**Benchtop delta robot sorting cell**

**Who and why**
- Small workshops, test labs and technical schools sort small parts by eye. They want a machine from a catalogue that does it unattended.
- It is a camera-guided delta robot on its own table, with feeding and controls included.

**What it does**
- Takes loose parts in bulk, judges each by camera, sorts them into two bins and confirms each drop.
- Reference part: brass hexagon blank, 13 mm across flats, 7 mm thick, about 9 g.
- 3,000 parts an hour.
- Payload 0.5 kg at the tool mounting, for buyers' own tools.
- Working circle 350 mm across; repeatability 0.1 mm.

**Size and stability**
- At most 800 mm wide, 900 mm deep, 1,700 mm high and 110 kg, table included.
- Mustn't tip when pushed with 150 N at its top, from any side.

**Supplies**
- 220 V AC through an IEC C14 inlet, 600 W in continuous running.
- Workshop air, 0.4 to 0.6 MPa, by 6 mm tube.
- Dry indoor rooms.

**Safety and use**
- An emergency stop takes the torque off the arms, which must then hold still. A trapped hand must still be easy to free.
- The buyer adds a guard. It connects by an M12 plug, coding A, 8 pins, and the robot mustn't run without it.
- No more than 75 N on a finger in the sorting outlet.
- Ready at power-up without a reference run.
- One failed arm drive can be changed alone, with hand tools.

**Business**
- 120 machines a year.
- A premium product: accuracy and service come before cost.
- Processes and suppliers are open.

The designer's answer:

**Where the parts come from and where they fall**

The robot hangs over a tray of loose parts and drops them into an outlet at the front. A hopper behind feeds the tray. The outlet stands ahead of the overhead box, so a second camera and the operator can see into it. That puts its middle 219 mm in front of the robot's axis, the farthest point the tool must reach.

My first thought is to drop each part straight over its bin. The bins lie 152 mm apart, and over the right one an arm would have to swing to about 98° below level. I want to stop at 90°. So there is one mouth, and a gate inside sends the part left or right. The mouth needs 87°.

The arms are 120 mm and the rods 290 mm. At the mouth one pair of rods leans sideways by asin(219/290) = 49°. A 250 mm rod would lean 61°, more than I can get from a ball joint.

**A joint that swings 52°**

The ball is 8 mm on a 3.2 mm neck. A cup that ends at the ball's equator meets the neck at about 57°. A captive socket must wrap past the equator and loses a degree of swing for each degree of wrap, so 15° of wrap leaves 42°. I choose open acetal cups, held on by tension springs: two at each end of a pair, 9.5 N each. They run dry and let go in a crash.

The studs are 420 steel with hardened balls, the rods carbon tube 8 x 6 mm, and the rod ends, arms and platform 7075, because every gram here is accelerated.

**Torque at the shoulder**

The payload, about 150 g of platform and stepper, and half the rods make 0.73 kg. At 30 m/s² plus gravity that is 29 N. With the rods near upright, one arm needs at most 29 x 0.12 = 3.5 N m. Over the mouth they lean, and a sideways stop there takes about 5 N m by estimate.

A direct motor of that torque would be far larger than the 62 mm drive I have room for. A planetary gearhead with 5 arc minutes of backlash would move the elbow 0.17 mm, which breaks the repeatability target. So each shoulder has a strain wave set, 30 to 1, rated 4 N m with 9 at peak, behind a frameless 0.25 N m motor. At 600°/s the motor turns at 3,000 rpm.

During a ramp the motor gives up to 0.24 N m for the load, with gear losses, and 0.14 N m for its own rotor. That exceeds its rating, but a ramp lasts only 0.04 s and the drive can supply three times the rated current. Eight such ramps in 1.2 s heat the motor like a steady 0.20 N m.

A crossed roller bearing, 25 x 41 x 8 mm, carries the arm. If one rod takes the whole 75 N of peak torque, 43.5 mm from the bearing's middle, and leans 49°, it also pulls with 86 N along the shoulder's axis, 120 mm out. The two moments add up to 13,600 N mm at most. The equivalent load is then 75 + 2 x 13,600/32.7 + 0.45 x 86, or about 950 N, against 3.83 kN.

A spring-applied 0.5 N m brake holds 15 N m at the arm. A hold-to-run button opens all three brakes with the torque still off, meant for freeing a trapped hand. Multi-turn encoders know each arm's angle at power-up.

**Tool and gate**

A 6 mm cup has a lip 5 mm across inside, so 0.8 bar gives 0.08 x 19.6 = 1.6 N. A 9 g blank at 30 m/s² plus gravity needs 0.36 N, or 0.63 N if the pull is sideways and friction 0.5. A hollow-shaft stepper turns the cup, and a sprung plunger gives 4 mm on landing. Heavier tools go on the platform's underside: three M4 on 44 mm, a 15 mm pilot and a dowel hole.

The gate is a roof-shaped block, 48 mm wide in a 76 mm throat, moved 25 mm by an air cylinder. It leaves 26 mm open on one side or the other for a blank 15 mm over its corners. At 0.5 MPa the 20 mm piston would push with 157 N. I reduce its air to 0.2 MPa, which gives 63 N.

**Holding the robot up**

Two 20 mm uprights join a 15 mm base plate to a 20 mm carrier, all in 6061. The robot hangs below the carrier and the controls stand on it. A cabinet under the table would lower the weight, but every motor and camera cable would then climb past the tool. Overhead, each motor cable is a short arch.

The arms shake the frame sideways with about 22 N. Two solid uprights, 105 mm wide and clamped at both ends, give about 670 N/mm, so the head moves 0.03 mm. The windows make that up to twice as much.

The height costs stability. With the rear feet under the table's corners, I estimate that 125 N at the top would tip the machine backwards. I put them 96 mm behind the table, on plates that reach out from the legs. The weakest direction is then sideways: 883 N x 0.31 m / 1.5 m = 180 N.

**Making 120 a year**

No mould or die pays at this number. The table is laser-cut S235 and sawn tube, welded and powder coated. Frame plates are milled, with a dowel hole and a dowel slot at each end of an upright so the pitch may stray. Most drive parts are turned, with the seats that must agree cut in one chucking. Covers are 1.5 mm sheet, laser-cut and bent. The encoder caps and the tube clip are printed in nylon powder. The tray is milled from white acetal, with a 4 mm floor that lets the backlight through.

I buy motors, gears, bearings, brakes, encoders, feeder, vibrator, cameras, valves and all electronics but one I/O board.

**Cables, assembly and service**

Each drive has one 8 mm hybrid cable with a plug. The vacuum tube and the stepper's lead come down through the hub, along one arm and one rod. Over the platform the tube makes a loop into its swivel.

Table and frame are built first, then the hub, the drives, the platform and the rods. Controls, feeder and chute follow. A drive hangs on two M6 screws and two dowels. With the cover off, a key reaches the screws through holes in the electronics plate and the carrier.

**Against the brief**

- Two bins: met. One camera judges the tray.
- Unattended running: open. A bin holds about 250 blanks, so an even split fills both in 10 minutes. The buyer must say how long it should run, and bins and hopper must be sized to suit.
- Confirmed drop: to be tested. The other camera watches the chute from above, and the platform hides much of the mouth while a part falls. If drops are missed, the chute needs a light barrier.
- 3,000 an hour: to be tested. The longest swing, about 110°, takes about 0.22 s each way, which leaves most of the 1.2 s for picking, vision and the gate.
- Payload 0.5 kg: to be tested. Stops over the mouth take about 5 N m, above the 4 N m rating though below the 9 N m peak, and the springs must keep the cups on their balls. The fitted cup can't lift it; that takes another tool.
- Working circle 350 mm: met by the linkage. From the tray's floor to 40 mm above it the arms stay between -23° and 79°.
- Repeatability 0.1 mm: to be tested, because frame sway takes a good part of it. The gears' lost motion is still to be worked out.
- Size: met, 712 x 801 x about 1,500 mm of 800 x 900 x 1,700.
- Mass: met by estimate, 90 kg of 110.
- Tipping: met by estimate, 180 N against 150.
- Power: to be tested. 290 W for the servos and 240 W for the rest, at 90% efficiency, make 590 W, which leaves almost no margin. Short peaks go higher.
- Mains and air connections: met, a C14 inlet and a port for 6 mm tube.
- Dry indoor rooms: met, with table and covers painted and the frame anodised.
- Air: to be tested at 0.4 MPa, because the regulator is meant to stand at 0.5. It must be set lower, with an ejector to suit.
- Freeing a hand: to be tested, because the arms are pushed back through their gears.
- Stop, holding and guard socket: met. The brakes hold 15 N m at each arm, and the hardest stop takes about 5 N m for the load and 4 N m for the rotor. The safety relay stays open while the guard socket is open.
- Finger force: met for the steady push, 63 N of 75. The knock as the moving gate arrives is to be tested.
- No reference run: met for the arms. The stepper has no encoder; its round cup needs no zero, but another tool on its shaft might.
- Changing one drive: met, but the new drive's zero needs its arm set level, and a gauge for that isn't in the model yet.
- Cost: not costed.

Some weak spots stay open. The rods clear the tube loop by only about 2 mm over the tray, and 200 mm from the axis they can brush it. That is toward the front left, outside the working circle and away from the mouth, so software must keep the tool from there. Near the ends of their travel, single arms could hit the chute camera or an upright, so software must keep the tool in its work space. The uprights also keep the tool out of the tray's rear corners, which I round to 35 mm so that no part lies there. The hopper's weir only holds back the heap; the tray has to spread the parts.

design.py (build123d, millimetres) builds the pieces and their assembly, and ends with product, the parts list, where each made piece names the folder of its shop programs. Its other words: bodies: what moves as one, the first standing still; joins: how the copies of a body hold; joints: a tree, each at 0 in the pose drawn; stops: copies that meet at the end of a range; loops: pins that close a linkage; couples: gears, screws, belts and cables; springs: their two ends; cables: drawn only; order: each copy with the way it comes from, and how far; show: about six seconds of the product at work; yearly: how many are made in a year; spec: the ratings, loads, sizes and flows of such a product; drives: what moves each axis; tools: tool points with their payload; unit: two parts of one bought reducer or screw. Part 1 of 5:

FILE: design.py
"""Benchtop delta sorting cell: table, frame, three servo shoulders, rod linkage, vacuum tool, controller box, feeder and sorting chute."""
import math
from collections import defaultdict, namedtuple
from contextlib import contextmanager

from build123d import *


UP, DOWN, RIGHT, LEFT, BACK, FRONT = (0, 0, 1), (0, 0, -1), (1, 0, 0), (-1, 0, 0), (0, 1, 0), (0, -1, 0)
SIDES = (-1, 1)
STANDING = (Align.CENTER, Align.CENTER, Align.MIN)
LEAD_IN = 0.4  # chamfer on seats, pilots and shaft ends
PITCH = {2: 0.4, 3: 0.5, 4: 0.7, 5: 0.8, 6: 1, 8: 1.25, 10: 1.5, 12: 1.5, 16: 1.5, 25: 1}
TAP_DRILL = {2: 1.6, 3: 2.5, 4: 3.3, 5: 4.2, 6: 5, 8: 6.8, 10: 8.5, 12: 10.5, 16: 14.5}
CLEARANCE = {2: 2.4, 3: 3.4, 4: 4.5, 5: 5.5, 6: 6.6, 8: 9}
COUNTERBORE = {2: 4.5, 3: 6.5, 4: 8, 6: 11, 8: 15}
CLINCH = {3: (4.2, 6.3, 1.5), 4: (5.4, 7.9, 2)}  # shank, body, height
REAM_STOCK, REAM_RUN_OUT, DOWEL_PRESS = 0.2, 0.6, 0.02
GLAND_HOLE, GLAND_L, MOTOR_GLAND_L = 12.4, 22, 23  # M12; M16 for the motors
SOCKET_L, PLUG_D, PLUG_L, PLUG_GRIP = 10, 16, 40, 7  # round connectors, held by a coupling nut M12 x 1
PLUGGED_L = SOCKET_L - PLUG_GRIP + PLUG_L
PANEL_M, PANEL_HOLE, PANEL_FLATS, PANEL_NUT_T = 16, 16.3, 19, 3  # the motors' and the guard's sockets are fixed by a thread M16 x 1.5 and a thin nut
HYBRID_M, HYBRID_SOCKET_L, HYBRID_TAIL, HYBRID_PLUG_D, HYBRID_PLUG_L, HYBRID_CABLE_D = 15, 12, 8, 19, 42, 8  # the motors' connectors, size M15
HYBRID_PLUGGED_L = HYBRID_SOCKET_L - PLUG_GRIP + HYBRID_PLUG_L

# ---------------------------------------------------------------- features

Holes = namedtuple("Holes", "kind d depth way spots through seat seat_d", defaults=(True, 0, 0))
Slots = namedtuple("Slots", "length width depth way spots alongs")


def plain(d, depth, way, spots):
    return Holes("drill", d, depth, way, spots)


def clearance(m, depth, way, spots, seat=0):
    """Holes that a screw M passes, counterbored if seat is given. They enter from the face that looks along way."""
    return Holes("drill", CLEARANCE[m], depth, way, spots, True, seat, COUNTERBORE[m] if seat else 0)


def tapped(m, depth, way, spots, through=False):
    return Holes("tap", m, depth, way, spots, through)


def reamed(d, depth, way, spots, through=False):
    return Holes("ream", d, depth, way, spots, through)


def pilot_hole(holes):
    """Diameter and depth of the drill that goes before the tap or reamer."""
    if holes.kind == "tap":
        return TAP_DRILL[holes.d], holes.depth + (0 if holes.through else 3 * PITCH[holes.d])
    if holes.kind == "ream":
        return round(holes.d - (REAM_STOCK if holes.d < 13 else 0.5), 1), holes.depth + (0 if holes.through else REAM_RUN_OUT)
    return holes.d, holes.depth


def drill(table):
    """Cuts a table of holes into the part that is being built."""
    for holes in table.values():
        with Locations(*[Plane(spot, z_dir=-Vector(holes.way)).location for spot in holes.spots]):
            for d, depth in {(holes.d, holes.depth), pilot_hole(holes), (holes.seat_d, holes.seat)}:
                if depth:
                    Cylinder(d / 2, depth, align=STANDING, mode=Mode.SUBTRACT)


def slot_mouths(row):
    """The outline of each slot of a row, on the face that it is cut into."""
    mouths = []
    for spot, along in zip(row.spots, row.alongs):
        with BuildSketch(Plane(spot, along, row.way)) as mouth:
            SlotOverall(row.length, row.width)
        mouths.append(mouth.sketch)
    return mouths


def cut_slots(row):
    """Cuts a row of blind slots into the part that is being built."""
    for mouth in slot_mouths(row):
        extrude(mouth, row.depth, dir=-Vector(row.way), mode=Mode.SUBTRACT)


def thread(d, start, end, male=False, pitch=None):
    return {"male": male, "d": d, "pitch": pitch or PITCH[d], "from": list(start), "to": list(end)}


def threads(table):
    return [thread(h.d, *[Vector(s) - Vector(h.way) * z for z in (h.seat, h.depth)]) for h in table.values() if h.kind == "tap" for s in h.spots]


def on(z, points):
    return [(x, y, z) for x, y in points]


def polar(r, angles):
    return [(r * math.cos(math.radians(a)), r * math.sin(math.radians(a))) for a in angles]


def both(x, ys):
    return [(side * x, y) for y in ys for side in SIDES]


def corners(points, closed=True):
    """Points (x, y), (x, y, radius) or (x, y, -chamfer) as (x, y, radius of the arc that ends there, + to the left)."""
    path = []
    for k, (x, y, *size) in enumerate(points):
        if not size or not size[0] or (not closed and k in (0, len(points) - 1)):
            path.append((x, y, 0))
            continue
        here = Vector(x, y)
        back, ahead = ((Vector(*points[n % len(points)][:2]) - here).normalized() for n in (k - 1, k + 1))
        reach = size[0] / math.tan(math.radians(back.get_angle(ahead)) / 2) if size[0] > 0 else -size[0]
        start, end = here + back * reach, here + ahead * reach
        path += [(start.X, start.Y, 0), (end.X, end.Y, math.copysign(max(size[0], 0), ahead.cross(back).Z))]
    return path


def outline(points, plane=Plane.XY):
    """A closed sketch through rounded or chamfered corners."""
    path = corners(points)
    with BuildSketch(plane) as sketch:
        with BuildLine():
            for (*start, _), (*end, radius) in zip(path, path[1:] + path[:1]):
                if radius:
                    RadiusArc(tuple(start), tuple(end), -radius)
                elif math.dist(start, end) > 1e-6:
                    Line(tuple(start), tuple(end))
        make_face()
    return sketch.sketch


def oblong(x0, x1, y0, y1, r=0):
    return [(x0, y0, r), (x1, y0, r), (x1, y1, r), (x0, y1, r)]


def slab(points, z0, z1, mode=Mode.ADD):
    extrude(outline(points, Plane.XY.offset(z0)), z1 - z0, dir=UP, mode=mode)


def block(x0, x1, y0, y1, z0, z1, mode=Mode.ADD):
    with Locations(((x0 + x1) / 2, (y0 + y1) / 2, (z0 + z1) / 2)):
        Box(abs(x1 - x0), abs(y1 - y0), abs(z1 - z0), mode=mode)


def peg(d, length, start, way=UP, mode=Mode.ADD):
    with Locations(Plane(start, z_dir=way).location):
        Cylinder(d / 2, length, align=STANDING, mode=mode)


def turn(profile, mode=Mode.ADD):
    """Revolves a profile of (radius, z) about z."""
    revolve(outline(profile, Plane.XZ), Axis.Z, mode=mode)


def hexagon(across_flats, z0, z1, mode=Mode.ADD):
    slab(polar(across_flats / math.sqrt(3), range(0, 360, 60)), z0, z1, mode)


def strip(line, t, r):
    """The section of a bent sheet that lies to the left of line, t thick, with inside radius r."""
    points = [Vector(*p) for p in line]
    ways = [(b - a).normalized() for a, b in zip(points, points[1:])]
    face, back = [], []
    for point, a, b in zip(points, ways[:1] + ways, ways + ways[-1:]):
        shifted = point + Vector(UP).cross(a + b) * (t / (1 + a.dot(b)))
        radii = (0, 0) if a == b else (r + t, r) if a.cross(b).Z > 0 else (r, r + t)
        face.append((point.X, point.Y, radii[0]))
        back.append((shifted.X, shifted.Y, radii[1]))
    return face + back[::-1]


def flange(origin, out, toward, span, leaf, t, r):
    """A square bend at the sheet's edge. origin lies on the outer skin, where the bend starts; span and the leaf's
    x run along out x toward, the leaf's y from the end of the bend."""
    origin, out, toward = Vector(origin), Vector(out), Vector(toward)
    along = out.cross(toward)
    revolve(outline(oblong(*span, 0, t), Plane(origin, along, -out)), Axis(origin + toward * (r + t), along), 90)
    extrude(outline(leaf, Plane(origin + (out + toward) * (r + t), along, -out)), t, dir=-out)


def tab(x0, x1, length, r=2):
    return [(x0, 0), (x1, 0), (x1, length, r), (x0, length, r)]


# ---------------------------------------------------------------- sizes: bought units, from their data sheets

FRAMELESS_MOTOR_OD = 50  # stator's outer diameter
FRAMELESS_MOTOR_STACK = 8  # length of the lamination stack
FRAMELESS_MOTOR_LEN = 16  # stator's length over both end windings
FRAMELESS_MOTOR_GAP_D = 35  # stator's inner diameter
FRAMELESS_MOTOR_GAP = 0.6  # air gap between rotor and stator
FRAMELESS_MOTOR_BORE = 26  # rotor's bore
FRAMELESS_MOTOR_RIM = 1.6  # bare rim on the stack's end faces, outside the windings
FRAMELESS_MOTOR_SLOTS = 18  # stator slots
FRAMELESS_MOTOR_POLES = 20  # rotor poles
FRAMELESS_MOTOR_HALL = 3  # Hall sensors, hung from a board over the upper windings down to the rotor's magnets; 0 if none
FRAMELESS_MOTOR_BOARD = 2.5  # height that the sensor board adds at +z
FRAMELESS_MOTOR_WIRE = 1.4  # phase lead's outer diameter

STRAIN_WAVE_CUP_OD = 50  # circular spline outer diameter, h7
STRAIN_WAVE_CUP_W = 6  # circular spline width
STRAIN_WAVE_CUP_PCD = 44  # its bolt circle
STRAIN_WAVE_CUP_N = 6  # its screws, class 12.9; some makers drill 16 from size 17 up
STRAIN_WAVE_CUP_HOLE = 3.5  # its screw holes
STRAIN_WAVE_CUP_L = 28.5  # length over all
STRAIN_WAVE_CUP_PD = 35.56  # pitch diameter of the teeth
STRAIN_WAVE_CUP_BOSS = 23  # output boss diameter
STRAIN_WAVE_CUP_BORE = 11  # output boss bore, H7
STRAIN_WAVE_CUP_BPCD = 17  # output bolt circle
STRAIN_WAVE_CUP_BN = 6  # output screws
STRAIN_WAVE_CUP_BHOLE = 3.5  # output screw holes
STRAIN_WAVE_CUP_PIN = 3  # two dowel holes on that circle, H7
STRAIN_WAVE_CUP_PIN_AT = 30  # their angle from a screw
STRAIN_WAVE_CUP_P = 4.0  # how far the input hub stands above the circular spline
STRAIN_WAVE_CUP_HUB = 14.6  # input hub diameter
STRAIN_WAVE_CUP_SHAFT = 6  # motor shaft bore, H7
STRAIN_WAVE_CUP_KEY = 0  # keyway width; 0: held by set screws alone
STRAIN_WAVE_CUP_KH = 0  # keyway depth in the hub
STRAIN_WAVE_CUP_SET = 3  # set screws in the hub, two at 90 degrees

COMPACT_CYLINDER_E = 35.5  # body, both ways
COMPACT_CYLINDER_LEN = 62  # body length
COMPACT_CYLINDER_TG = 22  # fixing holes apart, both ways
COMPACT_CYLINDER_RT = 5  # thread in both ends of the fixing holes
COMPACT_CYLINDER_THRU = 4.2  # fixing hole between the threads, for a long screw one size smaller
COMPACT_CYLINDER_ROD = 10  # rod diameter
COMPACT_CYLINDER_AF = 9  # across the rod's flats
COMPACT_CYLINDER_WH = 6  # rod's shoulder before the body, rod in
COMPACT_CYLINDER_KD = 6  # rod's thread
COMPACT_CYLINDER_DEEP = 12  # depth of the rod's inside thread, 0 if outside
COMPACT_CYLINDER_STUD = 0  # length of the rod's outside thread, 0 if inside
COMPACT_CYLINDER_EE = 5  # air port's thread diameter: M5 or G1/8 (9.73)
COMPACT_CYLINDER_PL = 6  # ports from the body's ends
COMPACT_CYLINDER_SEAT = 9  # centring hole in the rear face, 2 deep

EMERGENCY_STOP_D = 16  # threaded body in the hole
EMERGENCY_STOP_COLLAR = 20  # collar diameter
EMERGENCY_STOP_COLLAR_H = 5  # collar height
EMERGENCY_STOP_HEAD = 30  # mushroom head diameter
EMERGENCY_STOP_HEAD_H = 14  # head height
EMERGENCY_STOP_RISE = 27  # head's top above the panel, without a key
EMERGENCY_STOP_TRAVEL = 4  # travel to the latch
EMERGENCY_STOP_KEY_D = 0  # lock barrel in the head, 0 for twist release
EMERGENCY_STOP_PANEL = 2  # panel thickness that it is drawn for
EMERGENCY_STOP_MAX_PANEL = 3.5  # thickest panel
EMERGENCY_STOP_NUT = 20  # fixing ring diameter
EMERGENCY_STOP_NUT_H = 4  # fixing ring height
EMERGENCY_STOP_DEEP = 28  # depth behind the panel's front, without solder tabs
EMERGENCY_STOP_BLOCK_W = 8.8  # width of one contact block
EMERGENCY_STOP_BLOCK_L = 17.8  # length of the contact blocks
EMERGENCY_STOP_BLOCKS = 2  # contact blocks side by side
EMERGENCY_STOP_SCREW = 0  # head of a terminal screw, turned from behind (0: solder tabs)
EMERGENCY_STOP_TERM_W = 2.8  # solder tab's width (0: screw terminals)
EMERGENCY_STOP_TERM_T = 0.5  # solder tab's thickness
EMERGENCY_STOP_TERM_L = 6  # solder tab's length

HEXAGON_STANDOFF_MALE_M = 4  # both threads, major diameter
HEXAGON_STANDOFF_MALE_PITCH = 0.7  # thread pitch
HEXAGON_STANDOFF_MALE_L = 15  # length of the hexagon, the height that it gives
HEXAGON_STANDOFF_MALE_STUD = 8  # stud length
HEXAGON_STANDOFF_MALE_AF = 7  # width across flats
HEXAGON_STANDOFF_MALE_DEPTH = 8  # female thread depth

# ---------------------------------------------------------------- sizes: linkage

TABLE_H = 700
HUB_Y, SHOULDER_Z = -80, TABLE_H + 472
AZIMUTHS = (0, 120, 240)
SHOULDER_R, ARM_L, ROD_L, PLATFORM_R, ROD_SPACING = 70, 120, 290, 30, 50
ARM_RANGE = (-30, 90)  # degrees down from level; the controller also keeps the tool in its work space, clear of the uprights
POSE = (-15, -62, TABLE_H + 219)  # the platform's middle

BALL_D, STUD_M, STUD_NECK_D, STUD_COLLAR_D, STUD_FLATS = 8, 4, 3.2, 9, 7  # ball joints' insides
STUD_COLLAR, STUD_REACH, STUD_THREAD_L, STUD_FILLET = 3, 14, 8, 1.5
STUD_RELIEF_D, STUD_RELIEF_W = 3, 1.5
FORK_W = ROD_SPACING - 2 * STUD_REACH
LINER_D, LINER_PRESS, LINER_DEPTH, LINER_BEVEL, LINER_POLE_D, BALL_PLAY = 10, 0.08, 4.2, 0.8, 4, 0.1  # the press takes up most of the play
BALL_SWING = 52  # the chute's middle takes 49 of it; the cup's rim meets the stud's neck at 57
ROD_D, ROD_BORE, ROD_END_D, ROD_END_L, ROD_END_FLAT, SPIGOT_L, GLUE_GAP = 8, 6, 15, 50, 18, 15, 0.1
PIN_D, PIN_L, PIN_AT, PUSH_OUT_D = 2, 20, 44, 3  # with the arm on its upper bumper, the inner spring clears it by 3
SPOOL_D, SPOOL_BORE, SPOOL_L, SPOOL_GROOVE_D, SPOOL_GROOVE_W, SPOOL_GROOVE_AT = 5.5, 1.9, (PIN_L - ROD_D) / 2, 4, 0.9, 3.7
ROD_SPRING_D, ROD_SPRING_WIRE, ROD_SPRING_COILS, ROD_SPRING_STRETCH = 6.5, 0.8, 26, 11  # 0.87 N/mm: 9.5 N each, two at each end of a pair
ROD_SPRING_L = ROD_SPACING + SPOOL_GROOVE_D + ROD_SPRING_WIRE  # fitted, to the middle of each hook's wire behind its spool
ROD_END_HOLES = {"pin": reamed(PIN_D - DOWEL_PRESS, ROD_D, BACK, [(0, ROD_D / 2, PIN_AT)], True),
                 "push-out": plain(PUSH_OUT_D, ROD_END_D / 2 - LINER_DEPTH, LEFT, [(LINER_DEPTH, 0, 0)])}

ARM_T, ARM_HUB_D, ARM_ROOT_W, ARM_TIP_W, ARM_WEB = 12, 36, 20, 11, 3
ARM_PILOT_D, ARM_PILOT_L, ARM_CIRCLE = 12, 4, 20
ARM_SCREWS, ARM_DOWEL = polar(ARM_CIRCLE / 2, range(60, 360, 60)), polar(ARM_CIRCLE / 2, [0])
ARM_POCKET = [(22, -7, 2.6), (104, -3, 2.6), (104, 3, 2.6), (22, 7, 2.6)]
ARM_TAPER, ARM_TIE_DROP = (ARM_ROOT_W + 2 - ARM_TIP_W) / 2 / ARM_L, 6
ARM_TIES = [(x, -ARM_TIP_W / 2 - (ARM_L - x) * ARM_TAPER) for x in (55, 95)]  # on the upper edge, each through a hole in the web
ARM_HOLES = {"screws": clearance(3, ARM_T, DOWN, on(-ARM_T / 2, ARM_SCREWS), seat=6),
             "dowel": reamed(3, ARM_T, UP, on(ARM_T / 2, ARM_DOWEL), True),
             "pilot": reamed(ARM_PILOT_D, ARM_T, UP, [(0, 0, ARM_T / 2)], True),
             "ties": plain(3, ARM_WEB, UP, [(x, y + ARM_TIE_DROP, ARM_WEB / 2) for x, y in ARM_TIES]),
             "studs": tapped(STUD_M, FORK_W, UP, [(ARM_L, 0, FORK_W / 2)], True)}

PLATFORM_T, PLATFORM_LOBE, PLATFORM_FILLET = 10, 35, 6
STEPPER_W, STEPPER_L, STEPPER_PILOT_D, STEPPER_SHAFT_D, STEPPER_SHAFT_L = 20, 30, 15, 5, 18  # NEMA 8 face
STEPPER_SCREWS = both(8, (-8, 8))
SWIVEL_D, SWIVEL_L, STEPPER_FLAT, STEPPER_FLAT_W = 9, 22, 2, 4
STEPPER_BACK, STEPPER_SOCKET_T, STEPPER_SOCKET_Z = PLATFORM_T / 2 + STEPPER_L, 5, 20
# From its clip the vacuum tube makes one upright loop into the swivel, in the corner between the second and the third pair of rods, where none leans.
TUBE_D, LEAD_D, LOOP_R, LOOP_Z, LOOP_AZIMUTH, LOOP_TURN, LOOP_ASIDE = 4, 3, 13, 60, 195, 315, 7
BOW_AT, BOW_WAY, BOW_APART = (22, -18, 86), (-2, 1, 0), (-3, 2, 2)  # before the clip, the slack of tube and lead stands in a bow inside the rods
CLIP_L, CLIP_WALL, CLIP_PLAY, CLIP_FOOT, CLIP_SLEEVE_H, CLIP_SLIT = 5, 1.2, 0.4, 2, 20, 2.2
CLIP_PITCH, CLIP_SCREWS = (TUBE_D + LEAD_D) / 2 + 1, STEPPER_SCREWS[1::2]
CLIP_HOLES = {"screws": clearance(2, CLIP_FOOT, UP, on(CLIP_FOOT, CLIP_SCREWS))}
FLANGE_CIRCLE, FLANGE_DOWEL_AT = 44, 6.5  # the underside is the tool flange: three M4, the motor's bore as pilot, and a dowel
PLATFORM_HOLES = {"motor": clearance(2, PLATFORM_T, DOWN, on(-PLATFORM_T / 2, STEPPER_SCREWS), seat=2.5),
                  "flange": tapped(4, PLATFORM_T, UP, on(PLATFORM_T / 2, polar(FLANGE_CIRCLE / 2, AZIMUTHS)), True),
                  "dowel": reamed(3, PLATFORM_T, UP, [(FLANGE_CIRCLE / 2, FLANGE_DOWEL_AT, PLATFORM_T / 2)], True),
                  "pilot": reamed(STEPPER_PILOT_D, PLATFORM_T, UP, [(0, 0, PLATFORM_T / 2)], True),
                  **{f"studs {a}": tapped(STUD_M, FORK_W, tuple(Vector(BACK).rotate(Axis.Z, a)),
                                          [tuple(Vector(PLATFORM_R, FORK_W / 2).rotate(Axis.Z, a))], True) for a in AZIMUTHS}}
STEPPER_HOLES = {"face": tapped(2, 3, DOWN, on(0, STEPPER_SCREWS)), "back": tapped(2, 4.5, UP, on(STEPPER_L, CLIP_SCREWS))}


def on_the_loop(angle):
    """The tube's place and direction over the platform, so many degrees before it enters the swivel."""
    a, rise = math.radians(angle), LOOP_ASIDE / math.radians(LOOP_TURN)
    spot = Vector(LOOP_R * (1 - math.cos(a)), -rise * a, LOOP_Z + LOOP_R * math.sin(a))
    way = Vector(-LOOP_R * math.sin(a), rise, -LOOP_R * math.cos(a))
    return spot.rotate(Axis.Z, LOOP_AZIMUTH), way.rotate(Axis.Z, LOOP_AZIMUTH)


def clip_eye():
    """Over the platform: z along the tube, x down to the lead beside it, y toward the swivel."""
    spot, way = on_the_loop(LOOP_TURN)
    return Plane(spot, way.cross(way.cross(Vector(UP))), way)


# The tool's heights count from the platform's middle
SHAFT_END_Z = PLATFORM_T / 2 - STEPPER_SHAFT_L
HOLDER_D, HOLDER_NOSE_D, HOLDER_TOP, HOLDER_STEP, HOLDER_END, HOLDER_BORE, SET_SCREW_Z = 12, 10, -6, -14, -42, 5, -9.5
PLUNGER_PLAY, PLUNGER_TOP, PLUNGER_END, NEEDLE_D, NEEDLE_ROOT, NEEDLE_END, VACUUM_BORE = 0.04, -30, -44, 3, -57, -61, 1.7
NOZZLE_TRAVEL, KEY_PIN_D, KEY_PIN_Z, KEY_PIN_AT, PLUNGER_FLAT = 4, 2, -35, 2.5, 1.45
CUP_D, CUP_TOP, CUP_STRETCH, TIP_Z = 6, -58, 0.4, -64  # with the cup on the tray's floor, the rod ends pass over the hopper's lip
NOZZLE_SPRING_D, NOZZLE_SPRING_WIRE, NOZZLE_SPRING_L = 4.5, 0.4, SHAFT_END_Z - PLUNGER_TOP
NOZZLE_PRELOAD = 8  # 2.2 N, against the 1.6 N with which the vacuum draws the plunger in
PIN_FACE_Y, PIN_FACE_W = 3.2, 3  # a spot face, open to the side, on which the pin's drill starts square
HOLDER_PIN_FACE = Slots(2 * PIN_FACE_W, PIN_FACE_W, HOLDER_NOSE_D / 2 - PIN_FACE_Y, BACK, [(KEY_PIN_AT + PIN_FACE_W / 2, HOLDER_NOSE_D / 2, KEY_PIN_Z)], [RIGHT])
HOLDER_HOLES = {"set screw": tapped(3, HOLDER_D / 2 - 1, FRONT, [(0, -HOLDER_D / 2, SET_SCREW_Z)], True),
                "pin": reamed(KEY_PIN_D - DOWEL_PRESS, PIN_FACE_Y + HOLDER_NOSE_D / 2, BACK, [(KEY_PIN_AT, PIN_FACE_Y, KEY_PIN_Z)], True)}

# ---------------------------------------------------------------- sizes: shoulder drive
# z runs along the shoulder's axis from the middle of the arm to the motor

DRIVE_D, RATIO = 62, 30
BRACKET_Z, BRACKET_T, BRACKET_R, BRACKET_TOP, BRACKET_IN, BRACKET_OUT = 8, 12, 35, -40, -57, -18
BRACKET_BACK, BRACKET_MID = BRACKET_Z + BRACKET_T, BRACKET_Z + BRACKET_T / 2
SEAL_BORE, SEAL_D, SEAL_W, SEAL_Z, SEAL_LIP_D = 30, 37, 4, 9.5, 33  # lip seal 30 x 37 x 4
ROLLER_BORE, ROLLER_D, ROLLER_W, ROLLER_PITCH, ROLLER_Z = 25, 41, 8, 32.7, 14.5  # crossed roller bearing 25 x 41 x 8
ROLLER_BACK = ROLLER_Z + ROLLER_W
NIP = 0.15  # the seat is this much shorter than the bearing, which may be 0.1 under size, so that the screws always clamp its outer ring
GEAR_FRONT = BRACKET_BACK + NIP
NUT_M, NUT_FLATS, NUT_T, NUT_FACE_D, NUT_FACE = ROLLER_BORE, 30, 5, 29.8, 0.6  # M25 x 1; its raised face clamps the inner ring alone
NUT_RELIEF_D, NUT_RELIEF_W, NUT_RELIEF_Z, NUT_ROOM = 23.5, 1.5, ROLLER_BACK + 0.25, 1
RING_T = 3
SPLINE_D, SPLINE_W, FLEX_BOSS_D, FLEX_BORE, FLEX_BOSS_T = STRAIN_WAVE_CUP_OD, STRAIN_WAVE_CUP_W, STRAIN_WAVE_CUP_BOSS, STRAIN_WAVE_CUP_BORE, 3
WAVE_HUB_D, WAVE_L, WAVE_BORE = STRAIN_WAVE_CUP_HUB, SPLINE_W + STRAIN_WAVE_CUP_P, STRAIN_WAVE_CUP_SHAFT
FLEX_L, SPLINE_TURN, FLEX_TURN = STRAIN_WAVE_CUP_L - WAVE_L, 15, 30
FLEX_Z = ROLLER_BACK + NUT_T + NUT_ROOM  # the cup's boss lies on the output shaft's end face
SPLINE_Z = FLEX_Z + FLEX_L
GEAR_BORE, GEAR_END, SLIP, GEAR_FIT = 37.5, SPLINE_Z + 19.5, 0.04, 0.01  # the pilots that centre the reducer have the closer fit
MOTOR_FRONT = SPLINE_Z + WAVE_L + 0.5
INPUT_SEAL_D, INPUT_SEAL_LIP_D, INPUT_SEAL_Z = 14, 12, MOTOR_FRONT + 1  # lip seal 8 x 14 x 4, which keeps the reducer's grease from motor and brake
BEARING_BORE, BEARING_D, BEARING_W, BEARING_LIP_D = 8, 19, 6, 16  # 698, shielded
FRONT_BEARING_Z = INPUT_SEAL_Z + SEAL_W + 0.5
MOTOR_FLOOR = FRONT_BEARING_Z + BEARING_W
STATOR_D, STACK_L, ROTOR_BORE, ROTOR_L = FRAMELESS_MOTOR_OD, FRAMELESS_MOTOR_STACK, FRAMELESS_MOTOR_BORE, FRAMELESS_MOTOR_STACK + 4
STATOR_Z, STATOR_GLUE, STATOR_SHOULDER_D = MOTOR_FLOOR + 5, 0.05, 48
ROTOR_Z = STATOR_Z - (ROTOR_L - STACK_L) / 2
SHIELD_Z = STATOR_Z + 16.5
MOTOR_END, BRAKE_Z, SHIELD_FLOOR = SHIELD_Z + 2, SHIELD_Z + 7, SHIELD_Z + BEARING_W
PRELOAD_GAP, PRELOAD_D, PRELOAD_BORE, PRELOAD_T, PRELOAD_H = 0.8, 18.8, 15.8, 0.3, 1.1  # a wave washer presses the rotor against its front bearing
REAR_BEARING_Z = SHIELD_FLOOR - PRELOAD_GAP - BEARING_W
ORING_BORE, ORING_CORD, ORING_GROOVE_D, ORING_GROOVE_W, ORING_Z = 47, 1.5, 47.6, 2, MOTOR_FRONT + 2.3
BRAKE_D, BRAKE_L, BRAKE_CIRCLE, BRAKE_DISC_T, BRAKE_PLATE_T, BRAKE_HUB_D, BRAKE_HUB_L = 46, 25, 40, 4, 2.5, 10.5, 8
BRAKE_SPACER_D, BRAKE_SOCKET, BRAKE_SOCKET_L = 5, 1, 6.5  # the brake's three spacers stand in radial slots, whose flanks centre it and take its torque
KEY_W, KEY_L, KEYWAY_DEPTH, KEY_Z = 2, 8, 1.2, BRAKE_Z + 5.5  # DIN 6885 A 2 x 2 x 8
ENCODER_Z, ENCODER_D, ENCODER_FLANGE, ENCODER_L = BRAKE_Z + BRAKE_L, 32, 4, 14
ENCODER_SPIGOT_D, ENCODER_SPIGOT_L, ENCODER_EAR_W, ENCODER_SCREWS = 20, 1.2, 7, polar(19.5, (0, 180))
SHAFT_SHOULDER_D, SHAFT_TAIL, SHAFT_FLAT = 10.5, ENCODER_Z + 6, 2.5
SHAFT_STEP_Z = BRAKE_Z - 1  # the bearing seat ends below the shield's friction face, so the brake disc floats on its key
LEAD_PAIR_W, LEAD_PAIR_L, LEAD_PAIR_H, LEAD_PLUG_GRIP, LEAD_PLUG_NOSE, LEAD_PITCH = 25, 25, 8, 8, 9, 3  # the plug and socket inside the cap
LEAD_PAIR_Z = ENCODER_Z + ENCODER_L
CAP_L, CAP_WALL, CAP_FOOT, CAP_FLUTE_R, CAP_FLUTE_WALL = 50, 2, 4, 3.2, 1
CAP_END = BRAKE_Z + CAP_L
OUTLET_W, OUTLET_L, OUTLET_AT, OUTLET_END, OUTLET_WALL = PANEL_FLATS + 0.6 + 2 * CAP_WALL, 34, -45, -58.5, 4
TIE_CIRCLE, TIE_ANGLES, CAP_ANGLES = 56, (0, 60, 180, 240), (120, 300)
GEAR_SCREWS, BUMPERS = polar(26, range(0, 360, 90)), polar(29, (-72, 132))  # the arm meets a bumper 3 degrees past each end of its range
BUMPER_D, BUMPER_L, BUMPER_PIN_D, BUMPER_PIN_L, BUMPER_STRETCH = 16, 12, 6, 24, 0.3  # a sleeve on a hardened pin
SPLINE_SCREWS, FLEX_SCREWS = polar(STRAIN_WAVE_CUP_PCD / 2, range(SPLINE_TURN, 360, 60)), polar(STRAIN_WAVE_CUP_BPCD / 2, range(FLEX_TURN, 360, 60))
FLEX_DOWELS = polar(STRAIN_WAVE_CUP_BPCD / 2, range(FLEX_TURN + STRAIN_WAVE_CUP_PIN_AT, 360, 180))
TIE_SCREWS, CAP_SCREWS = polar(TIE_CIRCLE / 2, TIE_ANGLES), polar(TIE_CIRCLE / 2, CAP_ANGLES)
BRAKE_SCREWS, LEAD_R, STATOR_TURN = polar(BRAKE_CIRCLE / 2, (90, 210, 330)), 21, 80
HALL_LEAD_ENTRY = polar(22, [273])[0]  # the Hall sensors' lead shares the shield's middle hole with a phase
HALL_LEAD_WAY = [(23, 283, 13), (23.5, 315, 13.5), (22.5, 345, 14), (21.5, 30, 14), (21, 71, 14)]  # radius, angle and height over the stator's seat
HANGER_SCREWS, HANGER_DOWELS = (-45, -32), (-53, -24)  # the two dowels set the shoulder's direction
HANGER_SLOT = (5, 4.02, 7)  # length, width, depth: in the hub the outer dowel enters a hole and the inner one a slot

BRACKET_HOLES = {"gear": clearance(4, BRACKET_T, DOWN, on(BRACKET_Z, GEAR_SCREWS), seat=4.4),
                 "bumpers": reamed(BUMPER_PIN_D - DOWEL_PRESS, BRACKET_T, DOWN, on(BRACKET_Z, BUMPERS), True),
                 "hub": tapped(6, 15, FRONT, [(x, BRACKET_TOP, BRACKET_MID) for x in HANGER_SCREWS]),
                 "dowels": reamed(4 - DOWEL_PRESS, 8, FRONT, [(x, BRACKET_TOP, BRACKET_MID) for x in HANGER_DOWELS])}
GEAR_HOUSING_HOLES = {"bracket": tapped(4, 10, DOWN, on(GEAR_FRONT, GEAR_SCREWS)),
                      "spline": tapped(3, 7.5, UP, on(SPLINE_Z, SPLINE_SCREWS)),
                      "motor": tapped(3, 7.5, UP, on(GEAR_END, TIE_SCREWS))}
GEAR_HOUSING_BORE = [(ROLLER_D / 2, GEAR_FRONT, -LEAD_IN), (ROLLER_D / 2, ROLLER_BACK), (GEAR_BORE / 2, ROLLER_BACK), (GEAR_BORE / 2, SPLINE_Z),
                     (SPLINE_D / 2, SPLINE_Z), (SPLINE_D / 2, GEAR_END, -0.8)]
OUTPUT_PILOT_END = FLEX_Z + FLEX_BOSS_T + 2
OUTPUT_SHAFT = [((ARM_PILOT_D - SLIP) / 2, ARM_T / 2 - ARM_PILOT_L, -LEAD_IN), ((ARM_PILOT_D - SLIP) / 2, ARM_T / 2), (SEAL_BORE / 2, ARM_T / 2, -LEAD_IN),
                (SEAL_BORE / 2, ROLLER_Z, -LEAD_IN), (ROLLER_BORE / 2, ROLLER_Z), (NUT_M / 2, FLEX_Z - 1), (FLEX_BOSS_D / 2, FLEX_Z),
                ((FLEX_BORE - GEAR_FIT) / 2, FLEX_Z), ((FLEX_BORE - GEAR_FIT) / 2, OUTPUT_PILOT_END, -LEAD_IN)]
OUTPUT_HOLES = {"arm": tapped(3, 7.5, DOWN, on(ARM_T / 2, ARM_SCREWS)),
                "dowel": reamed(3 - DOWEL_PRESS, 5, DOWN, on(ARM_T / 2, ARM_DOWEL)),
                "cup": tapped(3, 7.5, UP, on(FLEX_Z, FLEX_SCREWS)),
                "cup dowels": reamed(STRAIN_WAVE_CUP_PIN - DOWEL_PRESS, 7.5, UP, on(FLEX_Z, FLEX_DOWELS))}
RING_BORE = 11.1
RING_OUTSIDE = [(FLEX_BOSS_D / 2, 0), (FLEX_BOSS_D / 2, RING_T, -0.3)]  # the broken edge faces the cup's diaphragm
RING_HOLES = {"screws": clearance(3, RING_T, DOWN, on(0, FLEX_SCREWS))}
MOTOR_SPIGOT_R = (SPLINE_D - GEAR_FIT) / 2
MOTOR_OUTSIDE = [(MOTOR_SPIGOT_R, MOTOR_FRONT, -LEAD_IN), (MOTOR_SPIGOT_R, GEAR_END), (DRIVE_D / 2, GEAR_END, -LEAD_IN), (DRIVE_D / 2, MOTOR_END, -LEAD_IN)]
MOTOR_INSIDE = [((STATOR_D + STATOR_GLUE) / 2, MOTOR_END, -LEAD_IN), ((STATOR_D + STATOR_GLUE) / 2, STATOR_Z), (STATOR_SHOULDER_D / 2, STATOR_Z),
                (STATOR_SHOULDER_D / 2, MOTOR_FLOOR), (BEARING_D / 2, MOTOR_FLOOR, -LEAD_IN), (BEARING_D / 2, FRONT_BEARING_Z),
                (BEARING_LIP_D / 2, FRONT_BEARING_Z), (INPUT_SEAL_D / 2, FRONT_BEARING_Z - 1), (INPUT_SEAL_D / 2, INPUT_SEAL_Z),
                (INPUT_SEAL_LIP_D / 2, INPUT_SEAL_Z), (INPUT_SEAL_LIP_D / 2, MOTOR_FRONT)]
MOTOR_HOLES = {"ties": clearance(3, MOTOR_END - GEAR_END, UP, on(MOTOR_END, TIE_SCREWS))}
SHIELD_OUTSIDE = [(STATOR_D / 2, SHIELD_Z, -LEAD_IN), (STATOR_D / 2, MOTOR_END), (DRIVE_D / 2, MOTOR_END, -LEAD_IN), (DRIVE_D / 2, BRAKE_Z, -LEAD_IN)]
SHIELD_INSIDE = [(BEARING_LIP_D / 2, BRAKE_Z), (BEARING_LIP_D / 2, SHIELD_FLOOR), (BEARING_D / 2, SHIELD_FLOOR), (BEARING_D / 2, SHIELD_Z, -LEAD_IN)]
SHIELD_HOLES = {"ties": clearance(3, BRAKE_Z - MOTOR_END, UP, on(BRAKE_Z, TIE_SCREWS)),
                "cap": tapped(3, BRAKE_Z - MOTOR_END, UP, on(BRAKE_Z, CAP_SCREWS), True),
                "brake": tapped(3, BRAKE_Z - BRAKE_SOCKET - SHIELD_Z, UP, on(BRAKE_Z - BRAKE_SOCKET, BRAKE_SCREWS), True),
                "leads": plain(4.5, BRAKE_Z - SHIELD_Z, UP, on(BRAKE_Z, polar(LEAD_R, (250, 270, 290))))}
SHIELD_SLOTS = Slots(BRAKE_SOCKET_L, BRAKE_SPACER_D, BRAKE_SOCKET, UP, on(BRAKE_Z, BRAKE_SCREWS), on(0, BRAKE_SCREWS))
SHAFT_END_R, ROTOR_SEAT_R = (WAVE_BORE - GEAR_FIT) / 2, (ROTOR_BORE - 0.04) / 2
ROTOR_SHAFT = [(SHAFT_END_R, SPLINE_Z + 0.2, -0.3), (SHAFT_END_R, SPLINE_Z + WAVE_L), (BEARING_BORE / 2, SPLINE_Z + WAVE_L, -0.3), (BEARING_BORE / 2, MOTOR_FLOOR),
               (SHAFT_SHOULDER_D / 2, MOTOR_FLOOR), (SHAFT_SHOULDER_D / 2, ROTOR_Z - 2), (14.5, ROTOR_Z - 2), (14.5, ROTOR_Z), (ROTOR_SEAT_R, ROTOR_Z),
               (ROTOR_SEAT_R, ROTOR_Z + ROTOR_L, -LEAD_IN), (SHAFT_SHOULDER_D / 2, ROTOR_Z + ROTOR_L), (SHAFT_SHOULDER_D / 2, REAR_BEARING_Z),
               (BEARING_BORE / 2, REAR_BEARING_Z), (BEARING_BORE / 2, SHAFT_STEP_Z, -0.3), (SHAFT_END_R, SHAFT_STEP_Z), (SHAFT_END_R, SHAFT_TAIL, -0.3)]
SHAFT_FLAT_Z, SHAFT_FLAT_W = SPLINE_Z + 7.5, 4
ROTOR_SHAFT_HOLES = {"end": tapped(3, 8.5, DOWN, [(0, 0, SPLINE_Z + 0.2)])}
CAP_HOLES = {"screws": clearance(3, CAP_FOOT, UP, on(BRAKE_Z + CAP_FOOT, CAP_SCREWS)),
             "socket": plain(PANEL_HOLE, OUTLET_WALL, DOWN, [(0, OUTLET_AT, CAP_END - OUTLET_L)])}
BRAKE_HOLES = {"shield": plain(3.2, BRAKE_L + BRAKE_SOCKET, UP, on(BRAKE_L, BRAKE_SCREWS)), "encoder": tapped(3, 6, UP, on(BRAKE_L, ENCODER_SCREWS))}
ENCODER_HOLES = {"ears": plain(3.2, ENCODER_FLANGE, UP, on(ENCODER_FLANGE, ENCODER_SCREWS))}
WAVE_HOLES = {way: tapped(3, (WAVE_HUB_D - WAVE_BORE) / 2, way, [(way[0] * WAVE_HUB_D / 2, way[1] * WAVE_HUB_D / 2, WAVE_L - 2)], True) for way in (FRONT, RIGHT)}


def round_hub(r, t):
    """A place given along an arm and across it, at each of the three arms."""
    return [tuple(Vector(r, t).rotate(Axis.Z, a))[:2] for a in AZIMUTHS]


def at_hub(points):
    return [(x, y + HUB_Y) for x, y in points]


# ---------------------------------------------------------------- sizes: frame and table

BOX_W, BOX_D, BOX_TOP, BEZEL_D = 310, 450, TABLE_H + 800, 46
BOX_SIDE, BOX_BACK, SEAM_Y = BOX_W / 2, BOX_D / 2, BEZEL_D - BOX_D / 2
BASE_T, BASE_FRONT, CARRIER_T, CARRIER_Z = 15, -140, 20, TABLE_H + 572
BASE_TOP, FLOOR_Z = TABLE_H + BASE_T, CARRIER_Z + CARRIER_T
SHEET_T, SHEET_R, CORNER_GAP = 1.5, 1.5, 0.2  # cut edges that a hand meets are broken 0.3, and drawn square
SHEET_BEND = SHEET_T + SHEET_R

HUB_D, HUB_BORE, HUB_PILOT_D, HUB_PILOT_L, HUB_H = 104, 24, 36, 4, CARRIER_Z - SHOULDER_Z + BRACKET_TOP
HUB_BOLTS, HUB_DOWEL = polar(38, [a + 85 for a in AZIMUTHS]), polar(42, [55])
HUB_OUTSIDE = [(HUB_D / 2, 0, -1), (HUB_D / 2, HUB_H, -LEAD_IN), ((HUB_PILOT_D - SLIP) / 2, HUB_H), ((HUB_PILOT_D - SLIP) / 2, HUB_H + HUB_PILOT_L, -LEAD_IN)]
HUB_SCREWS = [spot for x in HANGER_SCREWS for spot in round_hub(SHOULDER_R + x, BRACKET_MID)]  # a key reaches them through carrier and electronics plate
HUB_HOLES = {"brackets": clearance(6, HUB_H, UP, on(HUB_H, HUB_SCREWS), seat=HUB_H - 37),
             "bolts": tapped(8, 16, UP, on(HUB_H, HUB_BOLTS)),
             "clock": reamed(6 - DOWEL_PRESS, 10, UP, on(HUB_H, HUB_DOWEL)),
             "dowels": reamed(4, 9, DOWN, on(0, round_hub(SHOULDER_R + HANGER_DOWELS[1], BRACKET_MID)))}
HUB_SLOTS = Slots(*HANGER_SLOT, DOWN, on(0, round_hub(SHOULDER_R + HANGER_DOWELS[0], BRACKET_MID)), on(0, polar(1, AZIMUTHS)))

UPRIGHT_T, UPRIGHT_H, UPRIGHT_FRONT, UPRIGHT_TOE_H, WINDOW_R = 20, CARRIER_Z - BASE_TOP, 120, 32, 5.5
UPRIGHT_X = BOX_SIDE - UPRIGHT_T / 2
UPRIGHT_OUTLINE = [(BOX_BACK, 0), (BOX_BACK, UPRIGHT_H), (-19, UPRIGHT_H), (-19, 535, 3), (UPRIGHT_FRONT, 452, 12), (UPRIGHT_FRONT, 210, 60),
                   (95, UPRIGHT_TOE_H, 9), (24, UPRIGHT_TOE_H, 3), (24, 0)]
UPRIGHT_WINDOWS = [[(x, y, WINDOW_R) for x, y in window] for window in (
    [(200, 528), (62, 528), (155, 473), (200, 473)], [(200, 445), (150, 445), (150, 373), (200, 373)],
    [(200, 207), (147, 207), (136, 130), (200, 130)], [(200, 107), (133, 107), (122, UPRIGHT_TOE_H), (200, UPRIGHT_TOE_H)])]
HEAD_BOLTS, HEAD_DOWELS, FOOT_BOLTS, FOOT_DOWELS, CLIP_HEIGHTS = (205, 85, 10), (175, 45), (205, 125), (165, 85), (215, 380)
TOE_BOLT = 45  # from above, its head on the toe
DOWEL_SLOT = (8, 6.02, 7)  # length, width, depth: at each end of an upright the rear dowel enters a hole and the front one a slot
UPRIGHT_HOLES = {"head": tapped(8, 16, BACK, [(y, UPRIGHT_H, 0) for y in HEAD_BOLTS]),
                 "head dowels": reamed(6 - DOWEL_PRESS, 10, BACK, [(y, UPRIGHT_H, 0) for y in HEAD_DOWELS]),
                 "foot": tapped(8, 16, FRONT, [(y, 0, 0) for y in FOOT_BOLTS]),
                 "toe": clearance(8, UPRIGHT_TOE_H, FRONT, [(TOE_BOLT, 0, 0)]),
                 "foot dowels": reamed(6 - DOWEL_PRESS, 10, FRONT, [(y, 0, 0) for y in FOOT_DOWELS]),
                 "clips": tapped(4, 9, RIGHT, [(BOX_BACK, z, 0) for z in CLIP_HEIGHTS])}

BASE_BOLTS, BUFFERS, HOPPER_PLATE_BOLTS = both(75, (-30, 50, 130)), both(112, (-38, 208)), both(60, (175, 210))
BASE_OUTLINE = [(-BOX_SIDE, BASE_FRONT, 15), (BOX_SIDE, BASE_FRONT, 15), (BOX_SIDE, BOX_BACK), (-BOX_SIDE, BOX_BACK)]
BASE_HOLES = {"table": clearance(6, BASE_T, UP, on(BASE_T, BASE_BOLTS), seat=6.5),
              "uprights": clearance(8, BASE_T, DOWN, on(0, both(UPRIGHT_X, FOOT_BOLTS)), seat=8.5),
              "toes": tapped(8, BASE_T, UP, on(BASE_T, both(UPRIGHT_X, [TOE_BOLT])), True),
              "dowels": reamed(6, 10, UP, on(BASE_T, both(UPRIGHT_X, FOOT_DOWELS[:1]))),
              "buffers": tapped(6, BASE_T, UP, on(BASE_T, BUFFERS), True),
              "hopper": tapped(6, BASE_T, UP, on(BASE_T, HOPPER_PLATE_BOLTS), True)}
BASE_SLOTS = Slots(*DOWEL_SLOT, UP, on(BASE_T, both(UPRIGHT_X, FOOT_DOWELS[1:])), [BACK, BACK])

TONGUE_X, TONGUE_Y = 140, -220
COVER_SCREWS, REAR_SCREWS, BEZEL_SCREWS = both(143, (-160, -60)), both(85, (211,)), [(x, -210) for x in (-120, 0, 120)]
STANDOFFS = [(-60, -162), (110, -170), (-125, -60), (120, -65), (-45, 197), (110, 192)]
MOTOR_GLANDS, CAMERA_GLANDS, FRAME_EARTH = at_hub(round_hub(62, 22)), [(18, 94), (75, -188)], (30, -186)
VALVE_SCREWS_Y, TRAY_CAMERA, CAMERA_BRACKET_BOLTS = (108, 146), (5, 40, TABLE_H + 480), [(-2, 6), (12, 6)]
CARRIER_OUTLINE = [(-BOX_SIDE, BOX_BACK), (-BOX_SIDE, SEAM_Y), (-TONGUE_X, SEAM_Y, 8.5), (-TONGUE_X, TONGUE_Y, 3),
                   (TONGUE_X, TONGUE_Y, 3), (TONGUE_X, SEAM_Y, 8.5), (BOX_SIDE, SEAM_Y), (BOX_SIDE, BOX_BACK)]
CARRIER_HOLES = {"uprights": clearance(8, CARRIER_T, UP, on(CARRIER_T, both(UPRIGHT_X, HEAD_BOLTS)), seat=8.5),
                 "hub": clearance(8, CARRIER_T, UP, on(CARRIER_T, at_hub(HUB_BOLTS)), seat=8.5),
                 "access": plain(COUNTERBORE[6], CARRIER_T, UP, on(CARRIER_T, at_hub(HUB_SCREWS))),
                 "standoffs": tapped(4, 10, UP, on(CARRIER_T, STANDOFFS)),
                 "earth": tapped(4, 10, UP, on(CARRIER_T, [FRAME_EARTH])),
                 "dowels": reamed(6, 10, DOWN, on(0, both(UPRIGHT_X, HEAD_DOWELS[:1]) + at_hub(HUB_DOWEL))),
                 "cover": clearance(4, CARRIER_T, DOWN, on(0, COVER_SCREWS)),
                 "rear": clearance(4, CARRIER_T, DOWN, on(0, REAR_SCREWS)),
                 "bezel": tapped(4, 9, DOWN, on(0, BEZEL_SCREWS)),
                 "camera": tapped(5, 11, DOWN, on(0, CAMERA_BRACKET_BOLTS)),
                 "motor glands": tapped(16, CARRIER_T, DOWN, on(0, MOTOR_GLANDS), True),
                 "camera glands": tapped(12, CARRIER_T, DOWN, on(0, CAMERA_GLANDS), True),
                 "valves": tapped(5, 9, LEFT, [(-BOX_SIDE, y, CARRIER_T / 2) for y in VALVE_SCREWS_Y])}
CARRIER_SLOTS = Slots(*DOWEL_SLOT, DOWN, on(0, both(UPRIGHT_X, HEAD_DOWELS[1:])), [BACK, BACK])

TABLE_W, TABLE_Y, TOP_T, LEG_W, LEG_T, LEG_R = 630, -65, 6, 45, 3, 24
TABLE_CORNER, TOP_Z = LEG_R + LEG_T, TABLE_H - TOP_T
FOOT_H, FOOT_PLATE_Z, FOOT_PLATE_T, FOOT_AT = 24, 36, 10, 24
LEG_L = TOP_Z - FOOT_PLATE_Z - FOOT_PLATE_T
RAIL_H, RAIL_W, TUBE_WALL, TUBE_R, RAIL_L = 40, 20, 2, 3, TABLE_W - 2 * TABLE_CORNER
LOW_RAIL_TOP = 170
STILE_Y, STILE_L, PANEL_Y, PANEL_TOP = -197, TOP_Z - RAIL_H - LOW_RAIL_TOP, (-350, -190), 485

FOOT_PLATE_HOLES = {"foot": tapped(10, FOOT_PLATE_T, UP, [(FOOT_AT, FOOT_AT, FOOT_PLATE_T)], True)}
REAR_FOOT, REAR_FOOT_R = (FOOT_AT - 40, FOOT_AT - 120), 20  # from the leg's corner: out behind the hopper's weight, against tipping
REAR_FOOT_HOLES = {"foot": tapped(10, FOOT_PLATE_T, UP, [(*REAR_FOOT, FOOT_PLATE_T)], True)}

# ---------------------------------------------------------------- sizes: sorting station

CHUTE_X, CHUTE_Y, CHUTE_INSIDE, CHEEK_T, WALL_T, WALL_R = 20, -299, 55, 3, 5, 6.5
CHUTE_H, THROAT_X, CHUTE_FOOT_X, SHOULDER_H, CHUTE_SLOPE, ROOF_H, ROOF_X = 145, 43, 97, 64, 40, 55, 60
FALL = math.tan(math.radians(CHUTE_SLOPE))
KNEE_H = SHOULDER_H - (CHUTE_FOOT_X - THROAT_X) * FALL
NOTCH_H = ROOF_H - WALL_T / math.cos(math.radians(CHUTE_SLOPE))
WALL_LINE = [(CHUTE_FOOT_X, -TOP_T), (CHUTE_FOOT_X, KNEE_H), (THROAT_X, SHOULDER_H), (THROAT_X, CHUTE_H)]
ROOF_LINE = [(ROOF_X, ROOF_H - ROOF_X * FALL), (0, ROOF_H), (-ROOF_X, ROOF_H - ROOF_X * FALL)]


def on_slope(x, z, down):
    """The middle of a sloping wall, so far down from its outer corner (x, z)."""
    spot = Vector(x, z) + Vector(down, -WALL_T / 2).rotate(Axis.Z, -CHUTE_SLOPE)
    return spot.X, spot.Y


WALL_SCREWS = [(THROAT_X - WALL_T / 2, z) for z in (137, 88)] + [on_slope(THROAT_X, SHOULDER_H, s) for s in (20, 52)]
ROOF_SCREWS = [(side * x, z) for x, z in [on_slope(0, ROOF_H, 42)] for side in SIDES]
CHEEK_SCREWS = [(side * x, z) for x, z in WALL_SCREWS for side in SIDES] + ROOF_SCREWS
GATE_Z, GATE_W, GATE_SKIRT, GATE_RIDGE, GATE_PLAY, GATE_STROKE = 100, 48, 8, 29, 0.7, 25
GATE_GAP, GATE_WASHER = 1.3, 1.6
GATE_X = CHUTE_X - THROAT_X + WALL_T + GATE_GAP
WALL_HOLES = {"front": tapped(3, 6.5, FRONT, [(x, -CHUTE_INSIDE / 2, z) for x, z in WALL_SCREWS]),
              "back": tapped(3, 6.5, BACK, [(x, CHUTE_INSIDE / 2, z) for x, z in WALL_SCREWS]),
              "rod": plain(14, WALL_T, RIGHT, [(THROAT_X, 0, GATE_Z)])}
ROOF_HOLES = {"front": tapped(3, 6.5, FRONT, [(x, -CHUTE_INSIDE / 2, z) for x, z in ROOF_SCREWS]),
              "back": tapped(3, 6.5, BACK, [(x, CHUTE_INSIDE / 2, z) for x, z in ROOF_SCREWS])}
CHEEK_RIM, CHEEK_FOOT, CHEEK_FOOT_X, CHEEK_FOOT_BOLTS = 2, 24, 60, both(45, (15,))
FRONT_CHEEK_HOLES = {"screws": clearance(3, CHEEK_T, FRONT, [(x, -CHEEK_T, z) for x, z in CHEEK_SCREWS])}
REAR_CHEEK_HOLES = {"screws": clearance(3, CHEEK_T, BACK, [(x, CHEEK_T, z) for x, z in CHEEK_SCREWS]),
                    "foot": clearance(6, CHEEK_T, UP, on(CHEEK_T, [(x, y + CHEEK_T) for x, y in CHEEK_FOOT_BOLTS]))}
GATE_HOLES = {"screw": clearance(6, GATE_W, RIGHT, [(GATE_W, 0, 0)], seat=GATE_W - 10)}
CYLINDER_W, CYLINDER_L, CYLINDER_NOSE, CYLINDER_PORT = COMPACT_CYLINDER_E, COMPACT_CYLINDER_LEN, COMPACT_CYLINDER_WH, COMPACT_CYLINDER_PL
CYLINDER_X, CYLINDER_SCREWS = GATE_X - GATE_WASHER - CYLINDER_NOSE - CYLINDER_L, polar(COMPACT_CYLINDER_TG / math.sqrt(2), range(45, 360, 90))
CYLINDER_HOLES = {"rear": tapped(5, 10, DOWN, on(0, CYLINDER_SCREWS)), "front": tapped(5, 10, UP, on(CYLINDER_L, CYLINDER_SCREWS)),
                  "ports": tapped(5, 4.5, FRONT, [(0, -CYLINDER_W / 2, z) for z in (CYLINDER_PORT, CYLINDER_L - CYLINDER_PORT)])}
CYLINDER_ROD_HOLES = {"load": tapped(6, 12, UP, [(0, 0, CYLINDER_L + CYLINDER_NOSE)])}
STAND_T, STAND_Y, STAND_W, STAND_H, STAND_FOOT, STAND_BOLTS = 3, -234, 58, GATE_Z + 19, 34, [(16, 21), (46, 21)]
STAND_HOLES = {"foot": clearance(6, STAND_T, UP, on(STAND_T, STAND_BOLTS)),
               "cylinder": clearance(5, STAND_T, LEFT, [(-STAND_T, CHUTE_Y - STAND_Y + y, GATE_Z + z) for y, z in CYLINDER_SCREWS])}

POST, POST_W, POST_H, POST_SLOT, POST_LIP, POST_GROOVE = (195, -249), 40, 522, 8, 4.3, 12.2  # 40 x 40 profile, slot 8
POST_HOLES = {"foot": tapped(8, 20, DOWN, [(0, 0, 0)])}
CAMERA_W, CAMERA_L, LENS_D, LENS_L, C_MOUNT = 29, 42, 34, 42, 25.4
CAMERA_SCREWS = [(side * 10, CAMERA_L / 2) for side in SIDES]
CAMERA_HOLES = {"side": tapped(3, 6, BACK, [(x, CAMERA_W / 2, z) for x, z in CAMERA_SCREWS])}
SLIDE_T, SLIDE_Z, SLIDE_H, BOOM_T, BOOM_H, BOOM_L, BOOM_Y, BOOM_Z = 10, TABLE_H + 413, 110, 12, 22, 184, -12, 72
BOOM_SCREWS = [(BOOM_Y, BOOM_Z + side * 6) for side in SIDES]
SLIDE_HOLES = {"post": clearance(6, SLIDE_T, UP, on(SLIDE_T, [(0, 15), (0, 39)])),
               "boom": clearance(4, SLIDE_T, DOWN, on(0, [(-y, z) for y, z in BOOM_SCREWS]), seat=4.4)}
BOOM_CAMERA = CAMERA_W / 2 + 1 - BOOM_L
BOOM_HOLES = {"slide": tapped(4, 12, RIGHT, [(0, 0, z - BOOM_Z) for _, z in BOOM_SCREWS]),
              "camera": clearance(3, BOOM_T, BACK, [(BOOM_CAMERA + x, BOOM_T / 2, 0) for x, _ in CAMERA_SCREWS])}
HANGER_T, HANGER_H, HANGER_FOOT = 3, CARRIER_Z - TRAY_CAMERA[2] - 10, 30
HANGER_ORIGIN = (TRAY_CAMERA[0], TRAY_CAMERA[1] - CAMERA_W / 2, CARRIER_Z)
CAMERA_BRACKET_HOLES = {"carrier": clearance(5, HANGER_T, DOWN, [(x - HANGER_ORIGIN[0], y - HANGER_ORIGIN[1], -HANGER_T) for x, y in CAMERA_BRACKET_BOLTS]),
                        "camera": clearance(3, HANGER_T, FRONT, [(x, -HANGER_T, TRAY_CAMERA[2] + z - CARRIER_Z) for x, z in CAMERA_SCREWS])}

SLOT = (CHUTE_X - CHUTE_FOOT_X - 1, 195, CHUTE_Y - CHUTE_INSIDE / 2 - 0.5, CHUTE_Y + CHUTE_INSIDE / 2 + 0.5)
TOP_HOLES = {"base": tapped(6, TOP_T, UP, on(TOP_T, BASE_BOLTS), True),
             "chute": tapped(6, TOP_T, UP, on(TOP_T, [(CHUTE_X + x, CHUTE_Y + CHUTE_INSIDE / 2 + CHEEK_T + y) for x, y in CHEEK_FOOT_BOLTS]), True),
             "stand": tapped(6, TOP_T, UP, on(TOP_T, [(CYLINDER_X + x, STAND_Y + y) for x, y in STAND_BOLTS]), True),
             "post": clearance(8, TOP_T, DOWN, on(0, [POST]))}
SHELF_W, SHELF_FRONT, SHELF_BACK, SHELF_Z, SHELF_T, DIVIDER_T = 302, -364, -236, TABLE_H - 96, 6, 8
DROP = TOP_Z - SHELF_Z - SHELF_T
DIVIDER_L, DIVIDER_SCREWS, HANGER_PLATE_SCREWS = 112, (18, 94), (-135, 135)
BIN_W, BIN_D, BIN_H, BIN_Y, BIN_PITCH = 142, 100, 45, -312, 152
SHELF_HANGER_HOLES = {"shelf": tapped(4, 11, FRONT, [(x, 0, DIVIDER_T / 2) for x in HANGER_PLATE_SCREWS])}
DIVIDER_HOLES = {"shelf": tapped(4, 11, FRONT, [(x, 0, DIVIDER_T / 2) for x in DIVIDER_SCREWS])}
SHELF_HOLES = {"screws": clearance(4, SHELF_T, DOWN, on(0, [(x, SHELF_BACK - DIVIDER_T / 2) for x in HANGER_PLATE_SCREWS]
                                                        + [(0, SHELF_BACK - DIVIDER_T - y) for y in DIVIDER_SCREWS]))}

# ---------------------------------------------------------------- sizes: feeder and hopper

BUFFER_D, BUFFER_H, PLATE_T = 20, 20, 8
FEEDER_PLATE_Z = BASE_TOP + BUFFER_H
FEEDER_Z, FEEDER_X, FEEDER_Y, FEEDER_H, FEEDER_LUG_T, FEEDER_BOLTS = FEEDER_PLATE_Z + PLATE_T, 102, (-58, 222), 64, 4, both(112, (41, 165))
FEEDER_PLATE_HOLES = {"buffers": clearance(6, PLATE_T, UP, on(PLATE_T, BUFFERS)), "feeder": tapped(5, PLATE_T, UP, on(PLATE_T, FEEDER_BOLTS), True)}
FEEDER_PLATE_OUTLINE = oblong(-123, 123, -62, BOX_BACK, 8)
TRAY_W, TRAY_D, TRAY_Y, TRAY_H, TRAY_WALL, TRAY_SKIRT, TRAY_FLOOR, TRAY_R = 210, 180, 27, 38, 5, 12, 4, 8.5
TRAY_REAR_R = 35  # no part lies where the uprights keep the tool out
TRAY_LIFT = FEEDER_H + 2  # the tray shakes clear of the feeder's housing
TRAY_Z = FEEDER_Z + TRAY_LIFT
WORKPIECE_AF, WORKPIECE_H, WORKPIECE_Z = 13, 7, TRAY_Z + TRAY_SKIRT + TRAY_FLOOR
TRAY_HOLES = {name: clearance(3, TRAY_WALL, way, [(way[0] * TRAY_W / 2, y, TRAY_SKIRT / 2) for y in (-55, 55)]) for name, way in (("left", LEFT), ("right", RIGHT))}
FEEDER_FRAME_X, FEEDER_SOCKETS = TRAY_W / 2 - TRAY_WALL - 0.1, {"power": (88, 205, FEEDER_H), "data": (88, 180, FEEDER_H)}  # sockets
